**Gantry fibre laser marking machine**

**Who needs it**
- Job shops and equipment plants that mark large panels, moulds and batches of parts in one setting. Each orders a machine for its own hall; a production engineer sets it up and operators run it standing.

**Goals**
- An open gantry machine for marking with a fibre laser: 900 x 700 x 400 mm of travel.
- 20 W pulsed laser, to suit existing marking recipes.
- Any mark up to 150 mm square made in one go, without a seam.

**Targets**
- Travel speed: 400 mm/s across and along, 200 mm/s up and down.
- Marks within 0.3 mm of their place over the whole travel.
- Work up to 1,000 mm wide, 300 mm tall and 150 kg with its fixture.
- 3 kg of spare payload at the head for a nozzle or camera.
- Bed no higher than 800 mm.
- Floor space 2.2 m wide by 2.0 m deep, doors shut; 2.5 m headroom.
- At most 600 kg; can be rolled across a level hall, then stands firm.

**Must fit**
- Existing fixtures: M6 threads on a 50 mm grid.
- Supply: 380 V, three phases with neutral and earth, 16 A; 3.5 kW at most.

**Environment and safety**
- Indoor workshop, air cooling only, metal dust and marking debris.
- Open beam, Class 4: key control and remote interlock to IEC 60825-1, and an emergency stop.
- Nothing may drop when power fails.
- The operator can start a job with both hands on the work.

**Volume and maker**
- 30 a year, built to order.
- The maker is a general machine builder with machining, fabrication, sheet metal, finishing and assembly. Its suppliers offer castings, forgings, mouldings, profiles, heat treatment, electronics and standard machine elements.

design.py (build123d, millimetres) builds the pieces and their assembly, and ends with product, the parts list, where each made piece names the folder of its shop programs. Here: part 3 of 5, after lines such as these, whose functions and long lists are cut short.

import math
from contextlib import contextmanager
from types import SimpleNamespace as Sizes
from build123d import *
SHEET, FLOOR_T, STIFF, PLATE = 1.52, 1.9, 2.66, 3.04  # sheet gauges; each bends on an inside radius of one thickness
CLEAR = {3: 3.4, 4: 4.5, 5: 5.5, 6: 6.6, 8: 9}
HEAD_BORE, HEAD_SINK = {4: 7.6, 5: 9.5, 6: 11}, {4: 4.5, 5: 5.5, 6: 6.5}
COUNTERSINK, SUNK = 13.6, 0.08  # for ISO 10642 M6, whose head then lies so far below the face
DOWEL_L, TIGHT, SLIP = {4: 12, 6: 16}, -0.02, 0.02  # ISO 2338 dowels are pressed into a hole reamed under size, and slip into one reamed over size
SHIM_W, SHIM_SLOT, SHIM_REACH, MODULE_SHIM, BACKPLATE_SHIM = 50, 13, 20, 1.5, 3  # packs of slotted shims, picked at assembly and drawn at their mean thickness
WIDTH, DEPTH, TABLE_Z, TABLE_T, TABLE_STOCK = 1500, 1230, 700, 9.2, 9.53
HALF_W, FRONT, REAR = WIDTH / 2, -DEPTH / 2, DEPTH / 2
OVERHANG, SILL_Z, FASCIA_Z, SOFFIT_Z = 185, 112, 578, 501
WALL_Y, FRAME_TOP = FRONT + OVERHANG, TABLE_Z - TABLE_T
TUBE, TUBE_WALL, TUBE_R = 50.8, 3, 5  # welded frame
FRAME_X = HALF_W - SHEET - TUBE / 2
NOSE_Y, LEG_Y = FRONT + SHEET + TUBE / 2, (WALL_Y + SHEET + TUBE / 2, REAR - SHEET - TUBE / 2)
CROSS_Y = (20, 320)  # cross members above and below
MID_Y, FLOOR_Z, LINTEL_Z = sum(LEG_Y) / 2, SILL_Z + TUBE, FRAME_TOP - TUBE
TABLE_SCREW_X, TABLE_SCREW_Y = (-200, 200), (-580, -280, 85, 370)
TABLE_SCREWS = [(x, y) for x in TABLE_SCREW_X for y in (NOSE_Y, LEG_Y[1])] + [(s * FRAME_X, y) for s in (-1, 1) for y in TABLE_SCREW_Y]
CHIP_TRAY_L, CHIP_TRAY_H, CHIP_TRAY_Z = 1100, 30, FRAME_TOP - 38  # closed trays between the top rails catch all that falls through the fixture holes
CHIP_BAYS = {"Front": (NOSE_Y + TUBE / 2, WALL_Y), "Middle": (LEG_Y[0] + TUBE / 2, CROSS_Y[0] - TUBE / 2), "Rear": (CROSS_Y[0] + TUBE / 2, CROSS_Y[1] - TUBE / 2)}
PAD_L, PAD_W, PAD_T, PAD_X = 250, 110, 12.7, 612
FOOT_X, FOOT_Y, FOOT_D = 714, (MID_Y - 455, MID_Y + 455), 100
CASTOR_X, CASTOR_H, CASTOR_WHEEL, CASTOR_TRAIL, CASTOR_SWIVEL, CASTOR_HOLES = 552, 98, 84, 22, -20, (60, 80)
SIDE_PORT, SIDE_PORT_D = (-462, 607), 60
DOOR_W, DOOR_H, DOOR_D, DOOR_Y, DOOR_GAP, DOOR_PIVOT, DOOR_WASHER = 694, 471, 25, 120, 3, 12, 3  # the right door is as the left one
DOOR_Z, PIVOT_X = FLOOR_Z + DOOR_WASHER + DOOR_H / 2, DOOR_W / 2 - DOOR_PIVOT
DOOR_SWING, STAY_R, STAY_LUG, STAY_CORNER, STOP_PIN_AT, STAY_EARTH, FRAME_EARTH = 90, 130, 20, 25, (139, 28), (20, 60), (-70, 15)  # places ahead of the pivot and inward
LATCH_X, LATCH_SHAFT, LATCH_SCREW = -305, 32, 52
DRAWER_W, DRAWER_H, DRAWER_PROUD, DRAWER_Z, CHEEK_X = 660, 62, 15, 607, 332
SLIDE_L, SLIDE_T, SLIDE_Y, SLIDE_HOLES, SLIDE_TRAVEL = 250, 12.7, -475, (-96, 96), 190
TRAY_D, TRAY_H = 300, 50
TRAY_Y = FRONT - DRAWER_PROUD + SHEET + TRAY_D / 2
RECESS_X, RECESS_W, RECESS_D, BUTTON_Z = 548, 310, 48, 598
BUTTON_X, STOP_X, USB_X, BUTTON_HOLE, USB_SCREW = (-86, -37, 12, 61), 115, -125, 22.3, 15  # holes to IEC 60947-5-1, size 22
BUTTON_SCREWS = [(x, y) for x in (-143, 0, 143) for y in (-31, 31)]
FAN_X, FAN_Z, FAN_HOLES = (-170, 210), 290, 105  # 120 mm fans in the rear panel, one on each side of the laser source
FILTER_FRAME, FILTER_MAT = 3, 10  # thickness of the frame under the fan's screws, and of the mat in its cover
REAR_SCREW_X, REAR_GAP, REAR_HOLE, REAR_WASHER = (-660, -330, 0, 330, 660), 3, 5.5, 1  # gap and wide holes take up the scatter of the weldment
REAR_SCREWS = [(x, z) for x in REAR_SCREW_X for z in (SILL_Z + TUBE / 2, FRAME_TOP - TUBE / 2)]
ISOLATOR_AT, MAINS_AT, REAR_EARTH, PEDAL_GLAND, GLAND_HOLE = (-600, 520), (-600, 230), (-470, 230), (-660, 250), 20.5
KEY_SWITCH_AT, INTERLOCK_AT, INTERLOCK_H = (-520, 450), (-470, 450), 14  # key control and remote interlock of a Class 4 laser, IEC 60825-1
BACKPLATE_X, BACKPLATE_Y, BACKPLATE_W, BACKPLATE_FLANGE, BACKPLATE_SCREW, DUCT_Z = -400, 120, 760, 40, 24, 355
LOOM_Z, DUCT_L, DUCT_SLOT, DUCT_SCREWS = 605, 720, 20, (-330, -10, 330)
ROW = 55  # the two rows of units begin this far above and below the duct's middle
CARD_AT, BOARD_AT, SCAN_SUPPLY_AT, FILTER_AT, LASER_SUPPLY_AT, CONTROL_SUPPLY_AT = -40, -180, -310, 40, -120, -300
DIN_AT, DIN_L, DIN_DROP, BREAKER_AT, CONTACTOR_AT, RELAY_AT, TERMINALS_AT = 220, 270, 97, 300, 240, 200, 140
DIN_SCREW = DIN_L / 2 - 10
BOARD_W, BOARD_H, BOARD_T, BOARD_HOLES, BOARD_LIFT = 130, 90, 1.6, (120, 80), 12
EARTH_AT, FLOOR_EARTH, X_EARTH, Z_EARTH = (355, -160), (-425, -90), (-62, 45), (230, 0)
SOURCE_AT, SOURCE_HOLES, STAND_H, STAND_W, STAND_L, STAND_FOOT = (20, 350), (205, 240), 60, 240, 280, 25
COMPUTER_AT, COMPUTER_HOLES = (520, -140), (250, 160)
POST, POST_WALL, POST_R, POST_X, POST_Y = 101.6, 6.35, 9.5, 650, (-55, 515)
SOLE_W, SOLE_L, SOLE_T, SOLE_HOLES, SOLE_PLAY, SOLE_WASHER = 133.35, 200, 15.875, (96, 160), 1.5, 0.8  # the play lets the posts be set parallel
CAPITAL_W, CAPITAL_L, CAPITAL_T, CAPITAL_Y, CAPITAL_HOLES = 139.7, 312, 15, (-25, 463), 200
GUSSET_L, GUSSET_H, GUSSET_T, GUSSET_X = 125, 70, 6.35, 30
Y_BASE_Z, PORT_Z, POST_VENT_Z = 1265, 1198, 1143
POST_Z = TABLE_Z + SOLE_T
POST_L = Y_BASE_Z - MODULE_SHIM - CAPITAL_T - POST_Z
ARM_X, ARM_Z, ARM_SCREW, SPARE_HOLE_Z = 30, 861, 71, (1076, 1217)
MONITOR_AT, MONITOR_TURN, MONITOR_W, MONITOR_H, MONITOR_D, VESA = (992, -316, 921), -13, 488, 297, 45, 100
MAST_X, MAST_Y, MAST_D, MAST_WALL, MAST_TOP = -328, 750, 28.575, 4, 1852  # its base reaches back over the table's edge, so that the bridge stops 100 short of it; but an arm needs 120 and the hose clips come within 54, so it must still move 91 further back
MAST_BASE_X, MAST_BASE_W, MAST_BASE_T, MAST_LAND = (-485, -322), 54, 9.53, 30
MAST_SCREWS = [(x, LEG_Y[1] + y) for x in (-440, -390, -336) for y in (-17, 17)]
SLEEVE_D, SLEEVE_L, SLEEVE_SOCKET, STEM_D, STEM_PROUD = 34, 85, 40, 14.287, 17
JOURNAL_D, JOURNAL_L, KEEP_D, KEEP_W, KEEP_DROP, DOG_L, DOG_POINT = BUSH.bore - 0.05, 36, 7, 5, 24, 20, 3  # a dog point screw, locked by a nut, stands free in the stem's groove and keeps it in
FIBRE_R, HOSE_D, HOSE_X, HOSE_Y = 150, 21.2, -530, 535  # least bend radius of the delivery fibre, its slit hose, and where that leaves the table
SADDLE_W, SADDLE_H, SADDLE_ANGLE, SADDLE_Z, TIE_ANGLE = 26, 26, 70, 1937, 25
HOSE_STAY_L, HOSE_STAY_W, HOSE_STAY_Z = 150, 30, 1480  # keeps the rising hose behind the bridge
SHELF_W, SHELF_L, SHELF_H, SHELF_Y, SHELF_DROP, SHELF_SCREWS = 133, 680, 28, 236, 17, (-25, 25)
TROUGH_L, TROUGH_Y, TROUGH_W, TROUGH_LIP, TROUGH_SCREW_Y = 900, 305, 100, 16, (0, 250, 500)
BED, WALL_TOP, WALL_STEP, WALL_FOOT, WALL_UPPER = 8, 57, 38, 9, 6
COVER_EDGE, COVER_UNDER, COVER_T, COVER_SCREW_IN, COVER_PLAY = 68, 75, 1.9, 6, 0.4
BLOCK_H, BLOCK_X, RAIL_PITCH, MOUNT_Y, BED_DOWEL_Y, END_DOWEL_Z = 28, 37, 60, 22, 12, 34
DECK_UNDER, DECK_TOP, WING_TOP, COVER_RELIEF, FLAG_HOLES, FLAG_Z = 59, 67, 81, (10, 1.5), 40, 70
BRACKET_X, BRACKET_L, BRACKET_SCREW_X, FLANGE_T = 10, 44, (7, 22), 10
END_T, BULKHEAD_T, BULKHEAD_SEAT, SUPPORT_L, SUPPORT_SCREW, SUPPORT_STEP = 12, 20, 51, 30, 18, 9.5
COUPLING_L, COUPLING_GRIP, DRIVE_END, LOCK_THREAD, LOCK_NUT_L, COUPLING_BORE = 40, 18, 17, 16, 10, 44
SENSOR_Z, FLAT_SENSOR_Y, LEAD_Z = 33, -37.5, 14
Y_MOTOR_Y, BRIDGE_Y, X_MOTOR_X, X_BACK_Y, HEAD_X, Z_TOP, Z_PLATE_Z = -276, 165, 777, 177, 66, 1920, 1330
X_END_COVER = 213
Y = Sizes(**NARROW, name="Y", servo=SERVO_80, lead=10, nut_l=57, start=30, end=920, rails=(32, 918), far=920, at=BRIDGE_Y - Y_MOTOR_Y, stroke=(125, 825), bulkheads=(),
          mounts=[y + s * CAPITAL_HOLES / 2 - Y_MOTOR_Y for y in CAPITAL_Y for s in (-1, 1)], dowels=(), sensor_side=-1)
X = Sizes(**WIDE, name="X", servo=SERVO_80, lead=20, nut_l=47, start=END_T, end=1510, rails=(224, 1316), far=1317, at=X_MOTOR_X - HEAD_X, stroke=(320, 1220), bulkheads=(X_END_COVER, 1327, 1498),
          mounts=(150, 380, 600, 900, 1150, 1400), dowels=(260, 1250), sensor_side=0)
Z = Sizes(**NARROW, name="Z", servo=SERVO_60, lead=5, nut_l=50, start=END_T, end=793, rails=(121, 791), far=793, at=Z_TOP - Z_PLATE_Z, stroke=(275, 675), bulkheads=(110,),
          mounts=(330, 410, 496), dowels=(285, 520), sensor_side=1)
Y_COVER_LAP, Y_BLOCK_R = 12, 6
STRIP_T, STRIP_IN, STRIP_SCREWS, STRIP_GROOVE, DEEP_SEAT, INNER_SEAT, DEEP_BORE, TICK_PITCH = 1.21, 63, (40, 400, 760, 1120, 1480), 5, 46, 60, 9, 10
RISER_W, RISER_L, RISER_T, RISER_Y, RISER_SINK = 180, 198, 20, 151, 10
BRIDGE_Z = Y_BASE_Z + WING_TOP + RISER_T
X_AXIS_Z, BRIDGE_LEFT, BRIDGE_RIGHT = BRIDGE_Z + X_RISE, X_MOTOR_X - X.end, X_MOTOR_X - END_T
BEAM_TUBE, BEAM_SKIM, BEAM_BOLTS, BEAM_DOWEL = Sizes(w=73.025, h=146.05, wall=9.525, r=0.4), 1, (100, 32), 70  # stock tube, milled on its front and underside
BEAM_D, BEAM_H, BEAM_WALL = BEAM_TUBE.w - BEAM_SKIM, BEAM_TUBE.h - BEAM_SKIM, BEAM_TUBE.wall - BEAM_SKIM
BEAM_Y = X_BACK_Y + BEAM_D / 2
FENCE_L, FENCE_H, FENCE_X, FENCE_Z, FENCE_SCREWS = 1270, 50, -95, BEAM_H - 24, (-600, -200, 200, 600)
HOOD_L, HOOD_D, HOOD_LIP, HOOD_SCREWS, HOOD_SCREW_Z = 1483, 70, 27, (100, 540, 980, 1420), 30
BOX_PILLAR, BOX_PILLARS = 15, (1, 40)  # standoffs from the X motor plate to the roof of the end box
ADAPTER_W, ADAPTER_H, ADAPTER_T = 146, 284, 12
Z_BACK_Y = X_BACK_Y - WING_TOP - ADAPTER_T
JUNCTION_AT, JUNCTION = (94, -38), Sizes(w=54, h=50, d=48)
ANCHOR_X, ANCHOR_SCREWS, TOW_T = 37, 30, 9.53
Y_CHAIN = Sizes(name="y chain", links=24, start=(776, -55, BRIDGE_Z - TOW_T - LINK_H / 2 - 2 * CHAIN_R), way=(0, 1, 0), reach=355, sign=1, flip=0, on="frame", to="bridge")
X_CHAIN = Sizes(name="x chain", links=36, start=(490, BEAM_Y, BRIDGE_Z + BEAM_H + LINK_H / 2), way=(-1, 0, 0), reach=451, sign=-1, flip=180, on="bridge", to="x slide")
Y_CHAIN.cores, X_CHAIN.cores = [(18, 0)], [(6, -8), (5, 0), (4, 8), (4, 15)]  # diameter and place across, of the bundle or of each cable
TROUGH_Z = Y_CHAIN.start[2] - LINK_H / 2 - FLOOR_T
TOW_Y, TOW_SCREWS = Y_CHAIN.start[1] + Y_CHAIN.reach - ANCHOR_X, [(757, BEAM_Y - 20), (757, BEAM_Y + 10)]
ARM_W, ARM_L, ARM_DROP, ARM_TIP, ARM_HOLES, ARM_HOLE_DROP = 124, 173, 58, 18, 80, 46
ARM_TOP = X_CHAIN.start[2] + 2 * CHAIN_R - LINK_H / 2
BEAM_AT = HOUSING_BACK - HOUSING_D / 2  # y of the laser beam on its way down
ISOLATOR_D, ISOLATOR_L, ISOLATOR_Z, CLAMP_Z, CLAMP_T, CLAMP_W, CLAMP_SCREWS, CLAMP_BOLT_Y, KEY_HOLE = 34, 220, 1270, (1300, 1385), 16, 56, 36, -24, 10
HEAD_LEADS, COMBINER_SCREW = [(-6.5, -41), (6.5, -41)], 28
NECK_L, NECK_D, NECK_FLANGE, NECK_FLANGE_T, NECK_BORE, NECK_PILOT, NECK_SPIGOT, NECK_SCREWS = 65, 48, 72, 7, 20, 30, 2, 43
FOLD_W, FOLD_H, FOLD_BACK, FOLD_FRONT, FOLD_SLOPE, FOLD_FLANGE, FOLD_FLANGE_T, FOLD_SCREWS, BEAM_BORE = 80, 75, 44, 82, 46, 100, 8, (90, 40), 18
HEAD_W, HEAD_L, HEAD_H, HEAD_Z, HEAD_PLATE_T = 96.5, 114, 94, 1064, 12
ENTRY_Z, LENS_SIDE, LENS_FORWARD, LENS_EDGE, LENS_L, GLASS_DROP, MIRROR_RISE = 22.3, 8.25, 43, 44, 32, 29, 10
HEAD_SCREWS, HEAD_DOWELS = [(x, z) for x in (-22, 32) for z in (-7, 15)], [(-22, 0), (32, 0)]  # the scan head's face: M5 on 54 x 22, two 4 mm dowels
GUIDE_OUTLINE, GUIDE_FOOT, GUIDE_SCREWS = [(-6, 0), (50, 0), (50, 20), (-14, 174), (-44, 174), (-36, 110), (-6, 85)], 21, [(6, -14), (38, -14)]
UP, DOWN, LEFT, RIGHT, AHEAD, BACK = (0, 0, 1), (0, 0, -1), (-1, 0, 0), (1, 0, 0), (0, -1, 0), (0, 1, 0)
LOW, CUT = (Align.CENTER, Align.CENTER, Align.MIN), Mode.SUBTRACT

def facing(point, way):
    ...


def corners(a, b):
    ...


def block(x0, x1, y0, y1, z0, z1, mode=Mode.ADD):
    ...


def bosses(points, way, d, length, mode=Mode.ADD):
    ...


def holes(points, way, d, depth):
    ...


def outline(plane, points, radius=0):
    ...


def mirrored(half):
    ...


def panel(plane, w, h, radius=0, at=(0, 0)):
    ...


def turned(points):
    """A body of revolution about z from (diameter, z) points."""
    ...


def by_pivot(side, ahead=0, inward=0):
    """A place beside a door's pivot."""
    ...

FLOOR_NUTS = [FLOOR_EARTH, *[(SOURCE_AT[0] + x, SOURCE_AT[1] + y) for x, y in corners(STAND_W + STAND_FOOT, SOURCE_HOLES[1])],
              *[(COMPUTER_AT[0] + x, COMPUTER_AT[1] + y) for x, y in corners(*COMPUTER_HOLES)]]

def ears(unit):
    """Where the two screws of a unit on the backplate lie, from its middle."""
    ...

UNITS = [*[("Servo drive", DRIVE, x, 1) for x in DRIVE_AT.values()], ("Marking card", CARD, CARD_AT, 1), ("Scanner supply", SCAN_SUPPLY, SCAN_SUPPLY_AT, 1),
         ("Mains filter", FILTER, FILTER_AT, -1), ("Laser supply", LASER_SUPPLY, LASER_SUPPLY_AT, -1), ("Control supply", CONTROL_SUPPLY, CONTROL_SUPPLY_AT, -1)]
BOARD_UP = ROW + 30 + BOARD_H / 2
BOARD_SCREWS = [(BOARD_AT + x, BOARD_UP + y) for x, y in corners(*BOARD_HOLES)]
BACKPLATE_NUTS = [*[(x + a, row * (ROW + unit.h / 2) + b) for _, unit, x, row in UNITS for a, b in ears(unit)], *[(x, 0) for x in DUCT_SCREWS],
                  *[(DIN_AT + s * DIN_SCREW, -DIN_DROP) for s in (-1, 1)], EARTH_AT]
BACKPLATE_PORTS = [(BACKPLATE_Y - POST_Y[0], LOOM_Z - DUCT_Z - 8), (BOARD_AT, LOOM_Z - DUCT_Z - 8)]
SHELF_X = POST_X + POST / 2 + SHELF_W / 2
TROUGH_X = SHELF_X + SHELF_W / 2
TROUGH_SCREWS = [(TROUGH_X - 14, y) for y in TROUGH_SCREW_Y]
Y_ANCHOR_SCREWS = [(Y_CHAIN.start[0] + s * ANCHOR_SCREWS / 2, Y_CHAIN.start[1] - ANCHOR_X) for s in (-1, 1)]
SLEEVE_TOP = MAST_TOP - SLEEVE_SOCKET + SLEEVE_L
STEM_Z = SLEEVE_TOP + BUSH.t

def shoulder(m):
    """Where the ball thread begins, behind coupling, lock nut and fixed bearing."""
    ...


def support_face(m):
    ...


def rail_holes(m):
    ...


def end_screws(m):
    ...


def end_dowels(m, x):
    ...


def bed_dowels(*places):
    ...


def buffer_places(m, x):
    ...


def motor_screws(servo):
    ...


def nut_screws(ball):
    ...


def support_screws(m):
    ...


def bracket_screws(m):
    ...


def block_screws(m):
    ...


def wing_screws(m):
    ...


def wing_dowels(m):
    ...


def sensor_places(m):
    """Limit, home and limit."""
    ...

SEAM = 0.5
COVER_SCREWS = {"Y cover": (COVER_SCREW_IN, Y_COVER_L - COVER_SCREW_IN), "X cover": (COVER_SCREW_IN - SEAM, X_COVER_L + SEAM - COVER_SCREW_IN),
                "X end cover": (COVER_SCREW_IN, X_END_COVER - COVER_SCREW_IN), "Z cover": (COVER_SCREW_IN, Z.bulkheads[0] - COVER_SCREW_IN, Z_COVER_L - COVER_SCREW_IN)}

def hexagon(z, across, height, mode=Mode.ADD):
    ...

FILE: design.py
def make_din_rail():  # EN 60715, 35 x 7.5
    with BuildPart() as rail:
        extrude(outline(Plane.YZ, mirrored([(12.5, 1), (12.5, 7.5), (17.5, 7.5), (17.5, 6.5), (13.5, 6.5), (13.5, 0)])), DIN_L / 2, both=True)
        holes([(s * DIN_SCREW, 0, 0) for s in (-1, 1)], UP, CLEAR[4], 1)
    return rail.part


def din_unit(width, depth):
    with BuildPart() as unit:
        extrude(outline(Plane.YZ, mirrored([(17.5, 7.5), (17.5, 6.5), (16.2, 6.5), (16.2, 5.5), (17.6, 3), (42, 3), (42, depth - 20), (22, depth - 20), (22, depth)])), width / 2, both=True)
    return unit.part


def standoff(d, across, height):  # hexagon, male and female
    with BuildPart() as pillar:
        hexagon(0, across, height)
        bosses([(0, 0, 0)], DOWN, d, 2 * d)
        holes([(0, 0, height)], DOWN, d, 8)
    return pillar.part


def make_laser_source():  # 286 x 215 x 95, holes on 205 x 240, three fans at the rear
    with BuildPart() as source:
        Box(215, 250, 95, align=LOW)
        block(-96, 96, 125, 161, 14, 82)
        holes([(x, 161, 48) for x in (-63, 0, 63)], AHEAD, 56, 4)
        with Locations(*[(*p, 6) for p in corners(*SOURCE_HOLES)]):
            Box(14, 14, 90, align=LOW, mode=CUT)
        holes([(*p, 0) for p in corners(*SOURCE_HOLES)], UP, CLEAR[4], 6)
    return source.part


def make_computer():
    with BuildPart() as computer:
        Box(COMPUTER_HOLES[0] + 16, 200, 2, align=LOW)
        Box(COMPUTER_HOLES[0] - 20, 200, 80, align=LOW)
        with Locations((0, 0, 80)):
            with GridLocations(16, 1, 13, 1):
                Box(8, 200, 20, mode=CUT)
        holes([(*p, 0) for p in corners(*COMPUTER_HOLES)], UP, CLEAR[4], 2)
    return computer.part


def make_monitor():  # the bezel's face is z = 0
    with BuildPart() as monitor:
        extrude(panel(Plane.XY, MONITOR_W, MONITOR_H, 5), -18)
        extrude(panel(Plane.XY.offset(-18), 380, 220, 30), 18 - MONITOR_D)
        extrude(panel(Plane.XY, MONITOR_W - 30, MONITOR_H - 34, at=(0, 3)), -3, mode=CUT)
        block(-9, 9, -MONITOR_H / 2 - 7, -MONITOR_H / 2, -14, -2)
        holes([(*p, -MONITOR_D) for p in corners(VESA, VESA)], UP, 4, 8)  # VESA 100
    return monitor.part


def make_screen():
    with BuildPart() as screen:
        extrude(panel(Plane.XY.offset(-3), MONITOR_W - 33, MONITOR_H - 37, at=(0, 3)), 1)
    return screen.part


MONITOR = Pos(MONITOR_AT) * Rot(0, 0, MONITOR_TURN) * Rot(90, 0, 0)
ARM_ROOT = Vector(POST_X + ARM_X, POST_Y[0] - POST / 2, ARM_Z)


def make_monitor_arm():  # wall plate, twin bars, elbow, forearm and VESA plate, as set
    head = Plane(Pos(-ARM_ROOT) * MONITOR * Pos(0, 0, -MONITOR_D))
    root, elbow, wrist = Vector(0, -22), Vector(215, -42), Vector(*tuple(head.from_local_coords((0, 0, -22)))[:2])
    with BuildPart() as arm:
        extrude(panel(Plane.XZ, 38, 168, 18), 6)
        holes([(0, 0, s * ARM_SCREW) for s in (-1, 1)], AHEAD, CLEAR[6], 6)
        block(-11, 11, -22, 0, -12, 20)
        for a, b, z, height in ((root, elbow, 22, 20), (root, elbow, -34, 20), (elbow, wrist, -12, 32)):
            side = Vector(a.Y - b.Y, b.X - a.X).normalized() * 8
            extrude(outline(Plane.XY.offset(z), [(p.X, p.Y) for p in (a + side, b + side, b - side, a - side)]), height)
        for p, top in ((root, 42), (elbow, 42), (wrist, 80)):
            bosses([(p.X, p.Y, -34)], UP, 25, top + 34)
        extrude(panel(head, 20, 36), -22)
        extrude(panel(head, VESA + 16, VESA + 16, 8), -3)
        holes([head.from_local_coords(p) for p in corners(VESA, VESA)], -head.z_dir, CLEAR[4], 3)
    return arm.part


def make_focus_gauge():
    with BuildPart() as gauge:
        block(-27, 27, -45, 45, 0, 4)
        extrude(panel(Plane.XZ, 46, 42, 3, (0, 23)), 44, both=True)
        holes([(0, -44, 25)], BACK, 14, 2)
        holes([(x, -44, 23 + z) for x, z in corners(36, 30)], BACK, 4, 1.5)
    return gauge.part


def make_pedal_base():
    with BuildPart() as base:
        extrude(panel(Plane.XY, 70, 126, 4), 4)
    return base.part


def make_pedal_tread():
    with BuildPart() as tread:
        extrude(outline(Plane.YZ, [(-54, 4), (60, 4), (60, 38), (20, 38), (-54, 24)]), 31, both=True)
        fillet(tread.edges().filter_by(Axis.Z), 6)
        with Locations((0, 38, 38)):
            with GridLocations(8, 1, 7, 1):
                Box(3, 36, 2, mode=CUT)
    return tread.part


def make_isolator():
    with BuildPart() as isolator:
        turned([(0, 3), (12, 3), (12, 0), (ISOLATOR_D, 0), (ISOLATOR_D, ISOLATOR_L - 50), (16, ISOLATOR_L - 40), (10, ISOLATOR_L), (0, ISOLATOR_L)])
    return isolator.part


def make_beam_combiner():  # a dichroic plate in a cube, with the red diode at its side
    with BuildPart() as combiner:
        extrude(panel(Plane.XY, 66, 30, 3), 4)
        Box(34, 30, 40, align=LOW)
        holes([(0, 0, 0)], UP, NECK_BORE, 40)
        holes([(s * COMBINER_SCREW, 0, 0) for s in (-1, 1)], UP, CLEAR[4], 4)
        bosses([(0, 15, 22)], BACK, 12, 22)
    return combiner.part


GALVOS = {"x": ((0, 0, ENTRY_Z), Vector(-MIRROR_RISE, 0, LENS_SIDE).normalized(), Vector(LENS_SIDE, 0, MIRROR_RISE).normalized() + Vector(BACK)),
          "y": ((LENS_SIDE, 0, ENTRY_Z + MIRROR_RISE), Vector(AHEAD), Vector(DOWN) - Vector(LENS_SIDE, 0, MIRROR_RISE).normalized())}  # mirror's middle, shaft, mirror's normal
GALVO_D, GALVO_L, GALVO_NECK = 22, 28, 15


def make_scan_head():  # the lens face is z = 0, and the beam comes in along y over x = 0
    right, front = LENS_SIDE + LENS_EDGE, LENS_FORWARD - HEAD_L
    middle = (right - HEAD_W / 2, LENS_FORWARD - HEAD_L / 2)
    with BuildPart() as head:
        extrude(panel(Plane.XY, HEAD_W, HEAD_L, 2.5, middle), 49.5)
        extrude(panel(Plane.XY, HEAD_W - 2, HEAD_L - 2, 2, middle), HEAD_H)
        extrude(panel(Plane.XY.offset(50.5), HEAD_W, HEAD_L, 2.5, middle), HEAD_H - 50.5)
        with Locations(*[(right - HEAD_W, middle[1], 60 + 4.5 * k) for k in range(7)]):
            Box(6, HEAD_L - 14, 2.5, mode=CUT)  # cooling fins of the driver boards
        block(middle[0] - 26, middle[0] + 26, LENS_FORWARD, LENS_FORWARD + 24, 71, 85)  # 25-pin plug
        bosses([(right - 30, front + 30, HEAD_H)], UP, 36, 2)  # round cover in the lid
        holes([(middle[0] + x, middle[1] + y, 0) for x, y in corners(HEAD_W - 12, HEAD_L - 12)], UP, 6.5, 1.5)  # sunk screws of the case
        holes([(LENS_SIDE, 0, 0)], UP, 79, 8)  # M79 x 1
        holes([(LENS_SIDE, 0, 0)], UP, 44, 44)
        holes([(0, LENS_FORWARD, ENTRY_Z)], AHEAD, 12, LENS_FORWARD)
        for centre, shaft, _ in GALVOS.values():
            holes([centre], shaft, GALVO_D, GALVO_NECK + GALVO_L)
        holes([(x, LENS_FORWARD, ENTRY_Z + z) for x, z in HEAD_SCREWS], AHEAD, 5, 12)
        holes([(x, LENS_FORWARD, ENTRY_Z + z) for x, z in HEAD_DOWELS], AHEAD, 4.02, 10)
    return head.part


def make_galvanometer():
    with BuildPart() as motor:
        turned([(4.1, GALVO_NECK), (GALVO_D, GALVO_NECK), (GALVO_D, GALVO_NECK + GALVO_L), (0, GALVO_NECK + GALVO_L), (0, GALVO_NECK + 22), (4.1, GALVO_NECK + 22)])
    return motor.part


def make_scan_mirror():  # its face looks along x
    with BuildPart() as rotor:
        extrude(outline(Plane.YZ, mirrored([(4, -5.5), (6.5, -3), (6.5, 3), (2, 7)])), -1.2)
        bosses([(0, 0, 6)], UP, 4, GALVO_NECK + 15.9)
    return rotor.part


def make_field_lens():  # F-theta 254 mm, M79 x 1
    with BuildPart() as lens:
        turned([(70, 7), (79, 7), (79, 0), (85.5, 0), (85.5, 1 - LENS_L), (83.5, -LENS_L), (75, -LENS_L), (75, -GLASS_DROP), (78, -GLASS_DROP), (78, 9 - GLASS_DROP), (70, 9 - GLASS_DROP)])
    return lens.part


# ================================================================ places, joins and order of assembly
PLACES, BODIES, JOINS, STEPS, JOINTS, COUPLES, STOPS, LOOPS, DRIVES, CABLES = {}, {"frame": []}, [], [[]], [], [], [], [], [], []
WORLD = Location()
SCREW_KINDS = {"Cap screw": "ISO4762", "Button screw": "ISO7380", "Countersunk screw": "ISO10642", "Set screw": "ISO4026"}


def frame(origin, x, z):
    return Plane(origin=origin, x_dir=x, z_dir=z).location


def spot(on, point):
    return [round(v, 4) for v in (on * Pos(point)).position]


def heading(on, way):
    return [round(v, 6) for v in ((on * Pos(way)).position - on.position).normalized()]


def place(piece, places, body="frame", on=WORLD):
    """Notes where the copies of a piece stand and what they move with, and gives their names."""
    known = PLACES.setdefault(piece, [])
    names = [f"{piece}-{len(known) + k + 1}" for k in range(len(places))]
    known += [on * (p if isinstance(p, Location) else Pos(p)) for p in places]
    BODIES.setdefault(body, []).extend(names)
    return names


def step(names, way=None, travel=60, on=WORLD, **how):
    STEPS[-1].append({"put": names, **({"from": heading(on, way), "travel": travel} if way else {}), **how})
    return names


def fit(piece, places, way=None, travel=60, body="frame", on=WORLD):
    return step(place(piece, places, body, on), way, travel, on)


def screw(piece, points, way, body="frame", on=WORLD):
    """Screws whose heads bear at these points and look along way."""
    length = piece.rpartition("x")[2]
    return fit(piece, [facing(p, way) for p in points], way, int(length) + 2 if length.isdigit() else 18, body, on)


def then_out(*moves):
    """The last step's pieces come round a corner: these moves lead on, out of the machine."""
    last = STEPS[-1][-1]
    way, travel = last.pop("from"), last.pop("travel")
    last["path"] = [[v * travel for v in way], *map(list, moves)]


def join(kind, these, those):
    JOINS.extend([a, b, kind] for a in these for b in those)


def pair(kind, these, those):
    JOINS.extend([a, b, kind] for a, b in zip(these, those))


@contextmanager
def group(name, way, travel, on=WORLD, **how):
    """What is fitted inside is built aside, and then comes in as one."""
    STEPS.append([])
    yield
    steps = STEPS.pop()
    STEPS[-1].append({"group": name, "steps": steps})
    step(["@" + name], way, travel, on, **how)


def joint(name, kind, on, moves, at, axis, **more):
    JOINTS.append({"name": name, "type": kind, "on": on, "moves": moves, "at": list(at), "axis": list(axis), **more})


def clinch(d, sheet, points, way, body="frame", on=WORLD):
    join("press", screw(f"Clinch nut M{d}", points, way, body, on), sheet)


def pin(d, piece, points, way, body="frame", on=WORLD):
    """Dowels, pressed half their length into a face that looks along way."""
    places = [facing(p, way) * Pos(0, 0, -DOWEL_L[d] / 2) for p in points]
    join("press", fit("Dowel" if d == 4 else "Large dowel", places, way, DOWEL_L[d], body, on), piece)

def weld_in(piece, tube, points, way):
    """Bushes that lie flush in the face of a tube that looks along way."""
    join("weld", fit(piece, [facing(p, -Vector(way)) for p in points], way, 20), tube)  # the bead lies in a chamfer that isn't drawn, and is ground flush


def build_cabinet():
    """The tubes are MIG welded in a jig and the skin is stitch welded to them; then the bushes are drilled and tapped, and all is powder coated as one."""
    low, high = SILL_Z + TUBE / 2, FRAME_TOP - TUBE / 2
    lower = step(place("Long rail", [(0, LEG_Y[0], low)]) + place("Rear sill rail", [(0, LEG_Y[1], low)]) + place("Long rail", [(0, y, low) for y in CROSS_Y]))
    sills = fit("Left sill rail", [(-FRAME_X, MID_Y, low)], LEFT) + fit("Right sill rail", [(FRAME_X, MID_Y, low)], RIGHT)
    join("weld", lower[2:], sills)
    legs = fit("Leg", [frame((s * FRAME_X, y, (SILL_Z + LINTEL_Z) / 2), UP, (-s, 0, 0)) for s in (-1, 1) for y in LEG_Y], UP)
    pair("weld", legs, lower[:2] * 2)
    pair("weld", legs, sorted(sills * 2))
    pads = fit("Foot pad", [frame((s * PAD_X, y, SILL_Z - PAD_T), (s, 0, 0), UP) for s in (-1, 1) for y in FOOT_Y], DOWN)
    pair("weld", pads, lower[:2] * 2)
    pair("weld", pads, sorted(sills * 2))
    pair("weld", pads, legs)
    for rail, y in zip(lower[2:], CROSS_Y):
        weld_in("Weld bush", [rail], [(BACKPLATE_X + BACKPLATE_SCREW, y, FLOOR_Z)], UP)
    with group("floor", UP, 500):
        floor = fit("Floor", [(0, 0, FLOOR_Z)])
        clinch(4, floor, [(*p, FLOOR_Z) for p in FLOOR_NUTS], DOWN)
    join("weld", floor, lower + sills)
    tops = fit("Left top rail", [(-FRAME_X, 0, high)], UP) + fit("Right top rail", [(FRAME_X, 0, high)], UP)
    pair("weld", legs, sorted(tops * 2))
    upper = fit("Long rail", [frame((0, y, high), RIGHT, DOWN) for y in (LEG_Y[0], *CROSS_Y)], UP)
    nose, tail = fit("Nose rail", [(0, NOSE_Y, high)], UP), fit("Rear rail", [(0, LEG_Y[1], high)], UP)
    join("weld", upper + nose + tail, tops)
    for rail, y in zip(upper[1:], CROSS_Y):
        weld_in("Weld bush", [rail], [(BACKPLATE_X + BACKPLATE_SCREW, y, LINTEL_Z)], DOWN)
    for rail, y in ((nose, NOSE_Y), (tail, LEG_Y[1])):
        weld_in("Weld bush", rail, [(x, y, FRAME_TOP) for x in TABLE_SCREW_X], UP)
    for rail, z in ((lower[1:2], low), (tail, high)):
        weld_in("Small weld bush", rail, [(x, REAR - SHEET, z) for x in REAR_SCREW_X], BACK)
    for s, sill, top in zip((-1, 1), sills, tops):
        weld_in("Weld bush", [top], [(s * FRAME_X, y, FRAME_TOP) for y in TABLE_SCREW_Y], UP)
        weld_in("Small weld bush", [top], [(*by_pivot(s, *FRAME_EARTH), LINTEL_Z)], DOWN)
        for rail, z, way in ((sill, FLOOR_Z, UP), (top, LINTEL_Z, DOWN)):
            weld_in("Weld bush", [rail], [(*by_pivot(s), z)], way)
            join("weld", screw("Stop pin", [(*by_pivot(s, *STOP_PIN_AT), z - way[2] * TUBE_WALL)], way), [rail])
    front = fit("Front panel", [(0, WALL_Y, 0)], DOWN, 600)
    join("weld", front, [legs[0], legs[2], lower[0], upper[0]])
    cheeks = []
    for k, s in enumerate((-1, 1)):
        with group(f"cheek {k + 1}", AHEAD, 300):
            cheeks += fit("Drawer cheek", [(s * (CHEEK_X + STIFF / 2), 0, 0)])
            clinch(4, cheeks[k:], [(s * (CHEEK_X + STIFF), SLIDE_Y + y, DRAWER_Z) for y in SLIDE_HOLES], (s, 0, 0))
    join("weld", cheeks, nose + upper[:1])
    fascia = fit("Fascia", [(0, FRONT, 0)], AHEAD, 200)
    join("weld", fascia, nose + cheeks)
    with group("recess", AHEAD, 60):
        recess = fit("Button recess", [(RECESS_X, FRONT, 0)])
        clinch(3, recess, [(RECESS_X + x, FRONT + RECESS_D, BUTTON_Z + z) for x, z in BUTTON_SCREWS], BACK)
    join("weld", recess, fascia + nose)
    for (bay, edges), walls in zip(CHIP_BAYS.items(), (nose + front, upper[:2], upper[1:])):
        join("weld", fit(f"{bay} chip tray", [(0, sum(edges) / 2, CHIP_TRAY_Z)], UP), walls)  # their thin flanges are dressed out to the rails, stitched and sealed
    for k, s in enumerate((-1, 1)):
        with group(f"side {k + 1}", (s, 0, 0), 60):
            side = fit("Side panel", [(s * (HALF_W - SHEET / 2), 0, 0)])
            join("weld", fit("Door jamb", [(-DOOR_W / 2, 0, 0)], UP, on=door_frame(s)), side)  # spot welds
        join("weld", side, [sills[k], tops[k], *legs[2 * k:2 * k + 2]])
    feet = [(s * FOOT_X, y, 0) for s in (-1, 1) for y in FOOT_Y]
    for k, (x, y, _) in enumerate(feet):
        with group(f"foot {k + 1}", DOWN, 50):
            step(place("Levelling foot", [(x, y, 0)]) + place("Levelling foot pad", [(x, y, 0)]))
            fit("Foot lock nut", [(x, y, SILL_Z - PAD_T - 10)], UP)
        top = frame((math.copysign(CASTOR_X, x), y, SILL_Z - PAD_T), RIGHT, UP)
        step(place("Castor fork", [top]) + place("Castor wheel", [Rot(0, 0, CASTOR_SWIVEL) * facing((CASTOR_TRAIL, 0, CASTOR_WHEEL / 2 - CASTOR_H), BACK)], on=top), DOWN)
        screw("Cap screw M8x16", [(*p, -4) for p in corners(*CASTOR_HOLES)], DOWN, on=top)


STAY_UNDER = DOOR_Z + DOOR_H / 2 - SHEET - STIFF


def door_frame(side):
    return frame((side * HALF_W, DOOR_Y, DOOR_Z), BACK, (-side, 0, 0))


def build_door(side, name):
    on, door, latch = door_frame(side), f"{name} door", f"{name} latch"
    (x, y), rise = by_pivot(side), DOOR_H / 2 - SHEET - STIFF / 2
    fit("Door washer", [(x, y, FLOOR_Z)], UP, 10)
    with group(f"{name} leaf", DOWN, 200, on, turn={"at": [x, y, DOOR_Z], "axis": [0, 0, side], "angle": 72}):
        leaf = fit("Door", [(0, 0, 0)], body=door, on=on)
        stays = fit("Door stay", [frame((x, y, DOOR_Z + s * rise), AHEAD, (0, 0, -side)) for s in (-1, 1)], (-side, 0, 0), body=door)
        join("weld", stays, leaf)
        clinch(4, stays[1:], [(*by_pivot(side, *STAY_EARTH), STAY_UNDER + STIFF)], UP, door)
        build_earth(facing((*by_pivot(side, *STAY_EARTH), STAY_UNDER), DOWN), door, "Button screw M4x6")
    from_above = (-side * 80, 0, 0), (0, 0, TABLE_Z)
    for z, way in ((FLOOR_Z, UP), (LINTEL_Z, DOWN)):
        fit("Door pivot", [facing((x, y, z), way)], way, 40)
        then_out((-side * 200, 0, 0), (0, 0, TABLE_Z))
    lock = on * Pos(LATCH_X, 0, 0) * Rot(0, 0, 90 + 90 * side)
    unit = step(place("Latch housing", [lock], door) + place("Latch handle", [(0, LATCH_SHAFT, 0)], latch, lock), DOWN, 50, on)
    shaft = lock * Pos(0, LATCH_SHAFT, DOOR_D + SHEET) * Rot(0, 0, 90 + 90 * side)
    fit("Latch cam", [(0, 0, 0)], UP, 10, latch, shaft)
    then_out(*from_above)
    screw("Button screw M4x8", [(0, 0, 3)], UP, latch, shaft)
    then_out(*from_above)
    screw("Button screw M4x6", [(0, s * LATCH_SCREW, SHEET) for s in (-1, 1)], UP, door, lock)
    then_out(*from_above)
    joint(door, "hinge", "frame", door, (x, y, DOOR_Z), (0, 0, side), range=[0, DOOR_SWING], after={latch: 90})
    joint(latch, "hinge", door, latch, spot(shaft, (0, 0, 0)), RIGHT, range=[0, 90], holds_by=unit)
    STOPS.append({"joint": door, "at": 0, "between": [*leaf, leaf[0].replace("Door", "Door jamb")]})
    STOPS.extend({"joint": door, "at": DOOR_SWING, "between": [stay, stay.replace("Door stay", "Stop pin")]} for stay in stays)


def build_drawer():
    rails = [frame((s * CHEEK_X, SLIDE_Y, DRAWER_Z), BACK, (-s, 0, 0)) for s in (-1, 1)]
    for on in rails:
        fit("Drawer slide outer", [(0, 0, 0)], UP, 30, on=on)
        screw("Button screw M4x6", [(x, 0, 1.2) for x in SLIDE_HOLES], UP, on=on)
    with group("drawer", AHEAD, TRAY_D + 20):
        tray = fit("Drawer tray", [(0, TRAY_Y, DRAWER_Z - TRAY_H / 2)], body="drawer")
        join("weld", fit("Drawer front", [frame((0, FRONT - DRAWER_PROUD, DRAWER_Z), RIGHT, BACK)], AHEAD, body="drawer"), tray)  # spot welds
        for on in rails:
            fit("Drawer slide inner", [(0, 0, 0)], DOWN, 20, "drawer", on)
            screw("Button screw M4x6", [(x, 0, SLIDE_T + SHEET) for x in SLIDE_HOLES], UP, "drawer", on)
        join("rests", fit("Keyboard", [(-60, TRAY_Y - 50, DRAWER_Z - TRAY_H / 2 + SHEET)], UP, body="drawer"), tray)
    joint("drawer", "slide", "frame", "drawer", (0, SLIDE_Y, DRAWER_Z), AHEAD, range=[0, SLIDE_TRAVEL])


BACKPLATE = frame((BACKPLATE_X, BACKPLATE_Y, DUCT_Z), AHEAD, LEFT)
BUTTONS = frame((RECESS_X, FRONT + RECESS_D - 2 * SHEET, BUTTON_Z), RIGHT, AHEAD)
SOURCE, COMPUTER = Pos(*SOURCE_AT, FLOOR_Z + FLOOR_T + STAND_H), Pos(*COMPUTER_AT, FLOOR_Z + FLOOR_T)


def build_gland(on, wall):
    fit("Cable gland", [(0, 0, 0)], UP, 15, on=on)
    screw("Gland nut", [(0, 0, -wall)], DOWN, on=on)


def build_earth(on, body="frame", bolt="Cap screw M4x8", out=()):
    for piece, z in (("Toothed washer", 0), ("Earth lug", 0.5), (bolt, 1.5)):
        fit(piece, [(0, 0, z)], UP, 20, body, on)
        if out:
            then_out(*out)


def build_electrics():
    on, floor = BACKPLATE, FLOOR_Z + FLOOR_T
    build_earth(Pos(*FLOOR_EARTH, floor))
    for s in (-1, 1):
        build_earth(facing((*by_pivot(s, *FRAME_EARTH), LINTEL_Z), DOWN), out=((-s * 80, 0, 0), (0, 0, TABLE_Z)))
    with group("backplate", BACK, 900):
        plate = fit("Backplate", [on])
        for d, points in ((4, BACKPLATE_NUTS), (3, BOARD_SCREWS)):
            clinch(d, plate, [(*p, -STIFF) for p in points], DOWN, on=on)
        join("snap", fit("Grommet", [(*p, 0) for p in BACKPLATE_PORTS], UP, on=on), plate)
        for piece, unit, x, row in UNITS:
            y = row * (ROW + unit.h / 2)
            fit(piece, [(x, y, 0)], UP, on=on)
            screw("Cap screw M4x8", [(x + a, y + b, 2) for a, b in ears(unit)], UP, on=on)
        fit("Wiring duct", [(0, 0, 0)], UP, on=on)
        screw("Button screw M4x8", [(x, 0, 2) for x in DUCT_SCREWS], UP, on=on)
        rail = fit("DIN rail", [(DIN_AT, -DIN_DROP, 0)], UP, on=on)
        screw("Button screw M4x6", [(DIN_AT + s * DIN_SCREW, -DIN_DROP, 1) for s in (-1, 1)], UP, on=on)
        build_earth(on * Pos(EARTH_AT))
        screw("Standoff", [(*p, 0) for p in BOARD_SCREWS], UP, on=on)
        fit("Interface board", [(BOARD_AT, BOARD_UP, BOARD_LIFT)], UP, on=on)
        screw("Button screw M3x8", [(*p, BOARD_LIFT + BOARD_T) for p in BOARD_SCREWS], UP, on=on)
    x = BACKPLATE_X + BACKPLATE_SCREW
    screw("Cap screw M6x12", [(x, y, floor + STIFF) for y in CROSS_Y], UP)
    fit("Backplate shim", [(x, y, LINTEL_Z - BACKPLATE_SHIM) for y in CROSS_Y], RIGHT)
    then_out((0, 0, -60), (WIDTH, 0, 0))
    screw("Cap screw M6x16", [(x, y, LINTEL_Z - BACKPLATE_SHIM - STIFF) for y in CROSS_Y], DOWN)
    for piece, x in (("Circuit breaker", BREAKER_AT), ("Contactor", CONTACTOR_AT), ("Safety relay", RELAY_AT), ("Terminal row", TERMINALS_AT)):
        join("snap", fit(piece, [(x, -DIN_DROP, 0)], UP, 400, on=on), rail)
    with group("source", BACK, 600):
        clinch(4, fit("Source stand", [(*SOURCE_AT, floor)]), [(*p, -FLOOR_T) for p in corners(*SOURCE_HOLES)], DOWN, on=SOURCE)
        fit("Laser source", [SOURCE], UP)
        screw("Cap screw M4x12", [(*p, 6) for p in corners(*SOURCE_HOLES)], UP, on=SOURCE)
    screw("Cap screw M4x8", [(*p, FLOOR_T - STAND_H) for p in corners(STAND_W + STAND_FOOT, SOURCE_HOLES[1])], UP, on=SOURCE)
    fit("Computer", [COMPUTER], UP, 40)
    then_out((0, DEPTH, 0))
    screw("Cap screw M4x8", [(*p, 2) for p in corners(*COMPUTER_HOLES)], UP, on=COMPUTER)
    build_gland(facing((*PEDAL_GLAND, FLOOR_Z), DOWN), FLOOR_T)
    join("snap", screw("Panel grommet", [(RECESS_X, WALL_Y + SHEET, BUTTON_Z)], BACK), ["Front panel-1"])
    then_out((0, 70, 0), (70, 0, 0), (0, 0, 200))
    for k, s in enumerate((-1, 1)):
        join("snap", fit("Side port", [frame((s * HALF_W, *SIDE_PORT), (0, s, 0), (s, 0, 0))], (s, 0, 0)), [f"Side panel-{k + 1}"])
    on = BUTTONS
    with group("buttons", UP, 110, on):
        fit("Button plate", [on])
        for x in BUTTON_X:
            step(place("Button bezel", [(x, 0, 0)], on=on) + place("Button lens", [(x, 0, 4)], on=on), UP, on=on)
        fit("Button contacts", [(x, 0, -SHEET) for x in BUTTON_X], DOWN, on=on)
        fit("Stop disc", [(STOP_X, 0, 0)], UP, on=on)
        fit("Stop head", [(STOP_X, 0, 1)], UP, on=on)
        fit("Stop contacts", [(STOP_X, 0, -SHEET)], DOWN, on=on)
        fit("USB socket", [(USB_X, 0, -SHEET)], DOWN, on=on)
        screw("Button screw M3x8", [(USB_X, s * USB_SCREW, 0) for s in (-1, 1)], UP, on=on)
    screw("Button screw M3x6", [(*p, 0) for p in BUTTON_SCREWS], UP, on=on)


def build_rear_panel():
    with group("rear panel", BACK, 80):
        fit("Rear panel", [(0, REAR, 0)])
        for x in FAN_X:
            fan = frame((x, REAR - SHEET, FAN_Z), RIGHT, AHEAD)
            fit("Fan", [facing((0, 0, 25), DOWN)], UP, on=fan)  # its struts look inward: it blows in
            holder = fit("Filter frame", [(0, 0, -SHEET)], DOWN, on=fan)
            screw("Cap screw M4x35", [(*p, -SHEET - FILTER_FRAME) for p in corners(FAN_HOLES, FAN_HOLES)], DOWN, on=fan)
            screw("Nut M4", [(*p, 25) for p in corners(FAN_HOLES, FAN_HOLES)], UP, on=fan)
            join("snap", fit("Filter mat", [(0, 0, -SHEET - FILTER_FRAME)], DOWN, on=fan), holder)
        build_earth(facing((REAR_EARTH[0], REAR - SHEET, REAR_EARTH[1]), AHEAD))
        screw("Nut M4", [(REAR_EARTH[0], REAR, REAR_EARTH[1])], BACK)
        build_gland(facing((MAINS_AT[0], REAR, MAINS_AT[1]), BACK), SHEET)
        switch = frame((ISOLATOR_AT[0], REAR, ISOLATOR_AT[1]), LEFT, BACK)
        fit("Main switch knob", [(0, 0, 0)], UP, on=switch)
        fit("Main switch contacts", [(0, 0, -SHEET)], DOWN, 20, on=switch)
        key, socket = (frame((x, REAR, z), LEFT, BACK) for x, z in (KEY_SWITCH_AT, INTERLOCK_AT))
        fit("Key switch", [(0, 0, 0)], UP, on=key)
        fit("Key switch contacts", [(0, 0, -SHEET)], DOWN, 20, on=key)
        fit("Interlock socket", [(0, 0, 0)], UP, 15, on=socket)
        screw("Gland nut", [(0, 0, -SHEET)], DOWN, on=socket)
        fit("Interlock plug", [(0, 0, INTERLOCK_H)], UP, 15, on=socket)
    screw("Wide washer", [(x, REAR, z) for x, z in REAR_SCREWS], BACK)
    screw("Button screw M4x10", [(x, REAR + REAR_WASHER, z) for x, z in REAR_SCREWS], BACK)


def build_posts():
    fit("Table", [(0, 0, FRAME_TOP)], UP)  # the foil beside its screws that shims it flat is left out
    screw("Countersunk screw M6x16", [(*p, TABLE_Z - SUNK) for p in TABLE_SCREWS], UP)
    join("snap", screw("Table grommet", [(s * POST_X, POST_Y[0], TABLE_Z) for s in (-1, 1)], UP), ["Table-1"])
    for s, hand in ((-1, "left"), (1, "right")):
        for end, y, head_y, inward in zip(("Front", "Rear"), POST_Y, CAPITAL_Y, (1, -1)):
            x = s * POST_X
            with group(f"{end} {hand} column", UP, 60):
                sole = fit("Sole plate", [(x, y, TABLE_Z)])
                tube = fit(f"{end} {hand} post", [(x, y, POST_Z)], UP)
                head = fit("Post head", [(x, head_y, POST_Z + POST_L)], UP)
                gussets = fit("Gusset", [frame((x + g * GUSSET_X, y + inward * POST / 2, POST_Z + POST_L), (inward, 0, 0), UP) for g in (-1, 1)], (0, inward, 0), 200)
                join("weld", tube, sole + head)
                join("weld", gussets, tube + head)
            fit("Safety washer", [(x + a, y + b, POST_Z) for a, b in corners(*SOLE_HOLES)], UP, 20)
            screw("Cap screw M8x25", [(x + a, y + b, POST_Z + SOLE_WASHER) for a, b in corners(*SOLE_HOLES)], UP)
    join("snap", screw("Post grommet", [(-POST_X, POST_Y[0] - POST / 2, PORT_Z)], AHEAD), ["Front left post-1"])
    join("snap", screw("Post grommet", [(POST_X + POST / 2, POST_Y[0], PORT_Z)], RIGHT), ["Front right post-1"])
    with group("shelf", RIGHT, 60):
        clinch(4, fit("Shelf", [frame((SHELF_X, SHELF_Y, TROUGH_Z), LEFT, DOWN)]), [(*p, TROUGH_Z - PLATE) for p in TROUGH_SCREWS + Y_ANCHOR_SCREWS], DOWN)
    screw("Cap screw M6x10", [(POST_X + POST / 2 + PLATE, y + s, TROUGH_Z - SHELF_DROP) for y in POST_Y for s in SHELF_SCREWS], RIGHT)
    then_out((0, 0, -SHELF_H), (2 * SHELF_W, 0, 0))
    fit("Chain trough", [(TROUGH_X, TROUGH_Y, TROUGH_Z)], UP)
    screw("Button screw M4x8", [(*p, TROUGH_Z + FLOOR_T) for p in TROUGH_SCREWS], UP)


SADDLE = Pos(MAST_X, MAST_Y, SADDLE_Z - FIBRE_R)
STAY_CLIP = frame((MAST_X - HOSE_STAY_L, MAST_Y + MAST_D / 2, HOSE_STAY_Z), LEFT, AHEAD)


def build_mast():
    top = TABLE_Z + MAST_BASE_T
    with group("mast", UP, 30):
        base = fit("Mast base", [(0, 0, TABLE_Z)])
        mast = fit("Mast", [(MAST_X, MAST_Y, top)], UP)
        sleeve = fit("Mast sleeve", [(MAST_X, MAST_Y, MAST_TOP - SLEEVE_SOCKET)], UP)
        join("weld", mast, base + sleeve + fit("Hose stay", [(MAST_X, MAST_Y + MAST_D / 2, HOSE_STAY_Z)], BACK))
    screw("Cap screw M6x16", [(*p, top) for p in MAST_SCREWS], UP)
    join("press", fit("Swivel bush", [(MAST_X, MAST_Y, SLEEVE_TOP)], UP, 20), sleeve)
    with group("trough", UP, 60):
        stem = fit("Saddle stem", [(MAST_X, MAST_Y, STEM_Z)], body="saddle")
        web = fit("Saddle web", [(MAST_X, MAST_Y, STEM_Z + STEM_PROUD)], UP, body="saddle")
        floor = fit("Saddle", [SADDLE], UP, body="saddle")
        join("weld", web, stem + floor)
        for s in (-1, 1):
            join("weld", fit("Saddle cheek", [(0, s * (SADDLE_W + SHEET) / 2, 0)], (0, s, 0), 20, "saddle", SADDLE), floor)
    screw("Dog screw M6x20", [(MAST_X, MAST_Y + KEEP_D / 2 + 0.2 + DOG_L, STEM_Z - KEEP_DROP)], BACK)
    screw("Nut M6", [(MAST_X, MAST_Y + SLEEVE_D / 2, STEM_Z - KEEP_DROP)], BACK)
    joint("saddle", "hinge", "frame", "saddle", (MAST_X, MAST_Y, STEM_Z), UP)


def build_module(m, on, name, still, moving, axis):
    """One ball screw module, built on the bench and screwed to what carries it."""
    spin, own, ball, servo = f"{name} screw", "X " if m is X else "", m.ball, m.servo

    def named(piece):
        return own + piece.lower() if own else piece

    def axial(x):
        return frame((x, 0, m.axis), BACK, RIGHT)

    face, flange = support_face(m), m.at + BRACKET_X + BRACKET_L
    with group(f"{name} module", UP, 40, on):
        base = fit(f"{m.name} channel", [(0, 0, 0)], body=still, on=on)
        pin(6, base, bed_dowels(face + SUPPORT_L / 2, *m.bulkheads), UP, still, on)
        pin(4, base, end_dowels(m, m.start), LEFT, still, on)
        fit(f"{m.name} rail", [(m.rails[0], s * m.rail_y, BED) for s in (-1, 1)], UP, 70, still, on)
        screw(f"Cap screw M{m.rail.screw}x{m.rail.length}", [(x, s * m.rail_y, BED + m.rail.h - m.rail.sink) for x in rail_holes(m) for s in (-1, 1)], UP, still, on)
        for x in (m.at - BLOCK_X, m.at + BLOCK_X):
            fit(named("Guide block"), [(x, s * m.rail_y, BED) for s in (-1, 1)], RIGHT, m.end - x + 40, moving, on)
        if m is X:
            fit("Flat sensor", [(x, FLAT_SENSOR_Y, BED) for x in sensor_places(m)], UP, 70, still, on)
            screw("Button screw M3x8", [(x, FLAT_SENSOR_Y, BED + 2) for x in sensor_places(m)], UP, still, on)
        with group(f"{name} spindle", UP, 80, on):
            spindle, ball_nut = place(f"{m.name} ball screw", [axial(shoulder(m))], spin, on), place(f"{m.name} ball nut", [axial(flange)], moving, on)
            step(spindle + ball_nut)
            fit(named("Nut bracket"), [(m.at + BRACKET_X, 0, 0)], LEFT, flange, moving, on)
            screw("Cap screw M5x20", [(flange + FLANGE_T, y, m.axis + z) for y, z in nut_screws(ball)], RIGHT, moving, on)
            if m.bulkheads:
                fit(f"{m.name} bulkhead", [(m.bulkheads[0], 0, 0)], LEFT, m.bulkheads[0], still, on)
            with group(f"{name} fixed bearing", LEFT, 70, on):
                fit(named("Bearing block"), [(face, 0, 0)], body=still, on=on)
                step(place(named("Fixed bearing outer"), [axial(face)], still, on) + place(named("Fixed bearing inner"), [axial(face)], spin, on), LEFT, 30, on)
                fit(named("Bearing cap"), [(face, 0, m.axis)], LEFT, 20, still, on)
                screw("Button screw M3x8", [(face - PLATE, y, m.axis + z) for y, z in corners(*m.cap_screws)], LEFT, still, on)
            fit(named("Lock nut"), [frame((face, 0, m.axis), BACK, LEFT)], LEFT, 50, spin, on)
            loose = place(named("Floating bearing inner"), [axial(m.far)], spin, on)
            step(place(named("Floating bearing outer"), [axial(m.far)], still, on) + loose, RIGHT, 30, on)
            join("snap", fit(named("Circlip"), [axial(m.far + ball.loose[2])], RIGHT, 10, spin, on), spindle)
            if m is X:
                fit("X tail block", [(m.bulkheads[1], 0, 0)], RIGHT, 60, still, on)
        screw("Cap screw M5x50", [(face + x, y, BULKHEAD_SEAT) for x, y in support_screws(m)], UP, still, on)
        if m is X:
            fit("X bulkhead", [(m.bulkheads[2], 0, 0)], UP, 80, still, on)
        else:
            out = (0, m.sensor_side, 0)
            pin(4, base, end_dowels(m, m.end), RIGHT, still, on)
            fit(f"{m.name} end plate", [(m.end, 0, 0)], RIGHT, 30, still, on)
            screw("Button screw M4x20", [(m.end + END_T, *p) for p in end_screws(m)], RIGHT, still, on)
            fit("Limit sensor", [frame((x, m.sensor_side * m.half, SENSOR_Z), (-m.sensor_side, 0, 0), out) for x in sensor_places(m)], out, 30, still, on)
            screw("Cap screw M3x16", [(x, m.sensor_side * (m.half + 10), SENSOR_Z) for x in sensor_places(m)], out, still, on)
        if m.bulkheads:
            screw("Cap screw M5x50", [(x, s * (m.tunnel - 6), BULKHEAD_SEAT) for x in m.bulkheads for s in (-1, 1)], UP, still, on)
        with group(f"{name} carriage", UP, 60, on):
            pin(6, fit(named("Carriage"), [(m.at, 0, 0)], body=moving, on=on), [(m.at + x, y, WING_TOP) for x, y in wing_dowels(m)], UP, moving, on)
        if m is X:
            screw("Cap screw M5x30", [(m.at + x, y, INNER_SEAT) for x, y in block_screws(m) if abs(y) < m.rail_y], UP, moving, on)
            screw("Cap screw M5x16", [(m.at + x, y, DEEP_SEAT) for x, y in block_screws(m) if abs(y) > m.rail_y], UP, moving, on)
        else:
            screw("Cap screw M4x35", [(m.at + x, y, DECK_TOP) for x, y in block_screws(m)], UP, moving, on)
        screw("Cap screw M5x16", [(m.at + BRACKET_X + x, y, DECK_TOP) for x, y in bracket_screws(m)], UP, moving, on)
        fit("Y motor block" if m is Y else f"{m.name} motor plate", [(0, 0, 0)], LEFT, 40, still, on)
        screw("Cap screw M4x35" if m is Y else "Button screw M4x20", [(HEAD_SINK[4] if m is Y else 0, *p) for p in end_screws(m)], LEFT, still, on)
        screw("Buffer", buffer_places(m, m.bulkheads[0] + BULKHEAD_T / 2 if m.bulkheads else m.start), RIGHT, still, on)
        screw("Buffer", buffer_places(m, m.far), LEFT, still, on)
        motor = f"Servo {servo.watts} W"
        with group(f"{name} motor", LEFT, 70, on):
            stator, rotor = place(f"{motor} stator", [axial(0)], still, on), place(f"{motor} rotor", [axial(0)], spin, on)
            step(stator + rotor + place(f"{motor} encoder", [axial(0)], still, on))
            join("clamp", fit(f"{m.name} coupling", [axial(servo.shaft_l - COUPLING_GRIP)], RIGHT, 30, spin, on), rotor + spindle)
        screw("Cap screw M5x16" if servo.screw == 5 else "Cap screw M4x16", [(-servo.flange, y, m.axis + z) for y, z in motor_screws(servo)], LEFT, still, on)
    screw("Countersunk screw M6x16", [(x, s * MOUNT_Y, BED - SUNK) for x in m.mounts for s in (-1, 1)], UP, still, on)
    joint(spin, "hinge", still, spin, spot(on, (face, 0, m.axis)), heading(on, RIGHT))
    COUPLES.append({"follows": spin, "drive": axis, "ratio": (-360 if m is Y else 360) / m.lead, "between": spindle + ball_nut, "unit": True})
    thrust = round(2 * math.pi * 0.9 * servo.torque * 1000 / m.lead)
    DRIVES.append({"joint": axis, "by": stator + rotor, "rated": thrust, "peak": 3 * thrust, "speed": 250 if m is Z else 500, "brake": m is Z})  # Y and Z at 3000 rpm; X at 1500, under the whirling speed of its screw


def close_module(m, piece, starts, body, on, way=UP, travel=30):
    fit(piece, [(x, 0, 0) for x in starts], way, travel, body, on)
    screw("Button screw M3x8", [(x + a, s * m.cover_screw, COVER_UNDER + COVER_T) for x in starts for a in COVER_SCREWS[piece] for s in (-1, 1)], UP, body, on)


Y_LEFT, Y_RIGHT = (frame((s * POST_X, Y_MOTOR_Y, Y_BASE_Z), BACK, UP) for s in (-1, 1))
X_MODULE, Z_MODULE = frame((X_MOTOR_X, X_BACK_Y, X_AXIS_Z), LEFT, AHEAD), frame((HEAD_X, Z_BACK_Y, Z_TOP), DOWN, AHEAD)
GUIDE = Pos(HEAD_X, Z_BACK_Y + ADAPTER_T + ARM_L, ARM_TOP)
RANGES = {"y": [v - Y.at for v in Y.stroke], "x": [X.at - v for v in X.stroke[::-1]], "z": [Z.at - v for v in Z.stroke[::-1]]}

def build_gantry():
    """Both Y modules are shimmed into one plane, within 0.05. All above them is dowelled; the right posts are tightened last, with the bridge run to each end."""
    joint("y", "slide", "frame", "bridge", (0, BRIDGE_Y, Y_BASE_Z + Y.axis), BACK, range=RANGES["y"])
    joint("x", "slide", "bridge", "x slide", spot(X_MODULE, (X.at, 0, X.axis)), RIGHT, range=RANGES["x"])
    joint("z", "slide", "x slide", "z slide", spot(Z_MODULE, (Z.at, 0, Z.axis)), UP, range=RANGES["z"])
    for name, on, x in (("y left", Y_LEFT, -POST_X), ("y right", Y_RIGHT, POST_X)):
        fit("Module shim", [frame((a, s * MOUNT_Y, -MODULE_SHIM), (0, s, 0), UP) for a in Y.mounts for s in (-1, 1)], UP, 20, on=on)
        build_module(Y, on, name, "frame", "bridge", "y")
        close_module(Y, "Y cover", [Y.start - Y_COVER_LAP], "frame", on)
        with group(f"{name} riser", UP, 60):
            pin(6, fit("Riser", [(x, RISER_Y, BRIDGE_Z - RISER_T)], body="bridge"), [(x + s * BEAM_DOWEL, BEAM_Y, BRIDGE_Z) for s in (-1, 1)], UP, "bridge")
        screw("Cap screw M6x20", [(Y.at + a, b, WING_TOP + RISER_T - RISER_SINK) for a, b in wing_screws(Y)], UP, "bridge", on)
    with group("beam", UP, 40):
        pin(6, fit("Bridge beam", [(0, BEAM_Y, BRIDGE_Z)], body="bridge"), [(x, 0, 0) for x in X.dowels], UP, "bridge", X_MODULE)
        fit("Tow plate", [(Y_CHAIN.start[0], TOW_Y, BRIDGE_Z)], DOWN, body="bridge")
        screw("Cap screw M4x16", [(*p, BRIDGE_Z - TOW_T) for p in TOW_SCREWS], DOWN, "bridge")
        fit("Chain fence", [(FENCE_X, X_BACK_Y + BEAM_D, BRIDGE_Z + FENCE_Z)], BACK, body="bridge")
        screw("Button screw M4x8", [(FENCE_X + x, X_BACK_Y + BEAM_D + SHEET, BRIDGE_Z + FENCE_Z) for x in FENCE_SCREWS], BACK, "bridge")
    screw("Cap screw M8x25", [(s * POST_X + x, BEAM_Y + y, BRIDGE_Z + BEAM_WALL) for s in (-1, 1) for x, y in corners(*BEAM_BOLTS)], UP, "bridge")
    on = X_MODULE
    build_module(X, on, "x", "bridge", "x slide", "x")
    build_earth(on * facing((0, *X_EARTH), LEFT), "bridge")
    screw("Box standoff", [(END_T / 2, -X.half, z) for z in BOX_PILLARS], AHEAD, "bridge", on)
    fit("Scale strip", [(0, 0, WALL_TOP)], RIGHT, X.end, "bridge", on)
    screw("Button screw M3x8", [(x, X.half - WALL_UPPER / 2, WALL_TOP + STRIP_T) for x in STRIP_SCREWS], UP, "bridge", on)
    close_module(X, "X cover", [X.bulkheads[0] + SEAM], "bridge", on)
    close_module(X, "X end cover", [0, X.end - X_END_COVER], "bridge", on)
    fit("Bridge end cap", [(X.end, 0, 0)], RIGHT, 20, "bridge", on)
    screw("Button screw M4x10", [(X.end + PLATE, *p) for p in end_screws(X)], RIGHT, "bridge", on)
    fit("Hood", [(0, 0, 0)], AHEAD, 40, "bridge", on)
    screw("Button screw M3x8", [(x, -X.half - SHEET, HOOD_SCREW_Z) for x in HOOD_SCREWS], AHEAD, "bridge", on)
    back = Z_BACK_Y + ADAPTER_T
    with group("adapter", AHEAD, 60):
        pin(6, fit("Z adapter", [frame((HEAD_X, back, X_AXIS_Z), RIGHT, AHEAD)], body="x slide"), [(x, 0, 0) for x in Z.dowels], UP, "x slide", Z_MODULE)
    screw("Cap screw M6x16", [(X.at + a, b, WING_TOP + ADAPTER_T - HEAD_SINK[6]) for a, b in wing_screws(X)], UP, "x slide", on)
    with group("chain arm", BACK, 60):
        anchor = [(X_CHAIN.start[0] - X_CHAIN.reach + ANCHOR_X, BEAM_Y + s * ANCHOR_SCREWS / 2, ARM_TOP - PLATE) for s in (-1, 1)]
        clinch(4, fit("Chain arm", [(HEAD_X, back, ARM_TOP)], body="x slide"), anchor + [spot(GUIDE, (*p, -PLATE)) for p in GUIDE_SCREWS], DOWN, "x slide")
        fit("Hose guide", [GUIDE], UP, body="x slide")
        screw("Button screw M4x10", [(*p, PLATE) for p in GUIDE_SCREWS], UP, "x slide", GUIDE)
    screw("Cap screw M5x12", [(HEAD_X + s * ARM_HOLES / 2, back + PLATE, ARM_TOP - ARM_HOLE_DROP) for s in (-1, 1)], BACK, "x slide")
    on = Z_MODULE
    build_module(Z, on, "z", "x slide", "z slide", "z")
    close_module(Z, "Z cover", [0], "x slide", on)
    build_earth(on * facing((*Z_EARTH, 0), DOWN), "x slide")
    box = on * frame((*JUNCTION_AT, 0), BACK, DOWN)
    fit("Junction box", [(0, 0, 0)], UP, 30, "x slide", box)
    screw("Cap screw M4x8", [(*p, 2) for p in ears(JUNCTION)], UP, "x slide", box)


OPTICS = Pos(HEAD_X, BEAM_AT, 0)
HEAD = OPTICS * Pos(0, -FOLD_FRONT - HEAD_PLATE_T - LENS_FORWARD, HEAD_Z)


def neck_screws(z, way):
    for s in (-1, 1):
        screw("Cap screw M4x16", [(x, y, z) for x, y in corners(NECK_SCREWS, NECK_SCREWS) if s * x > 0], way, "z slide", OPTICS)
        then_out((s * 60, 0, 0))
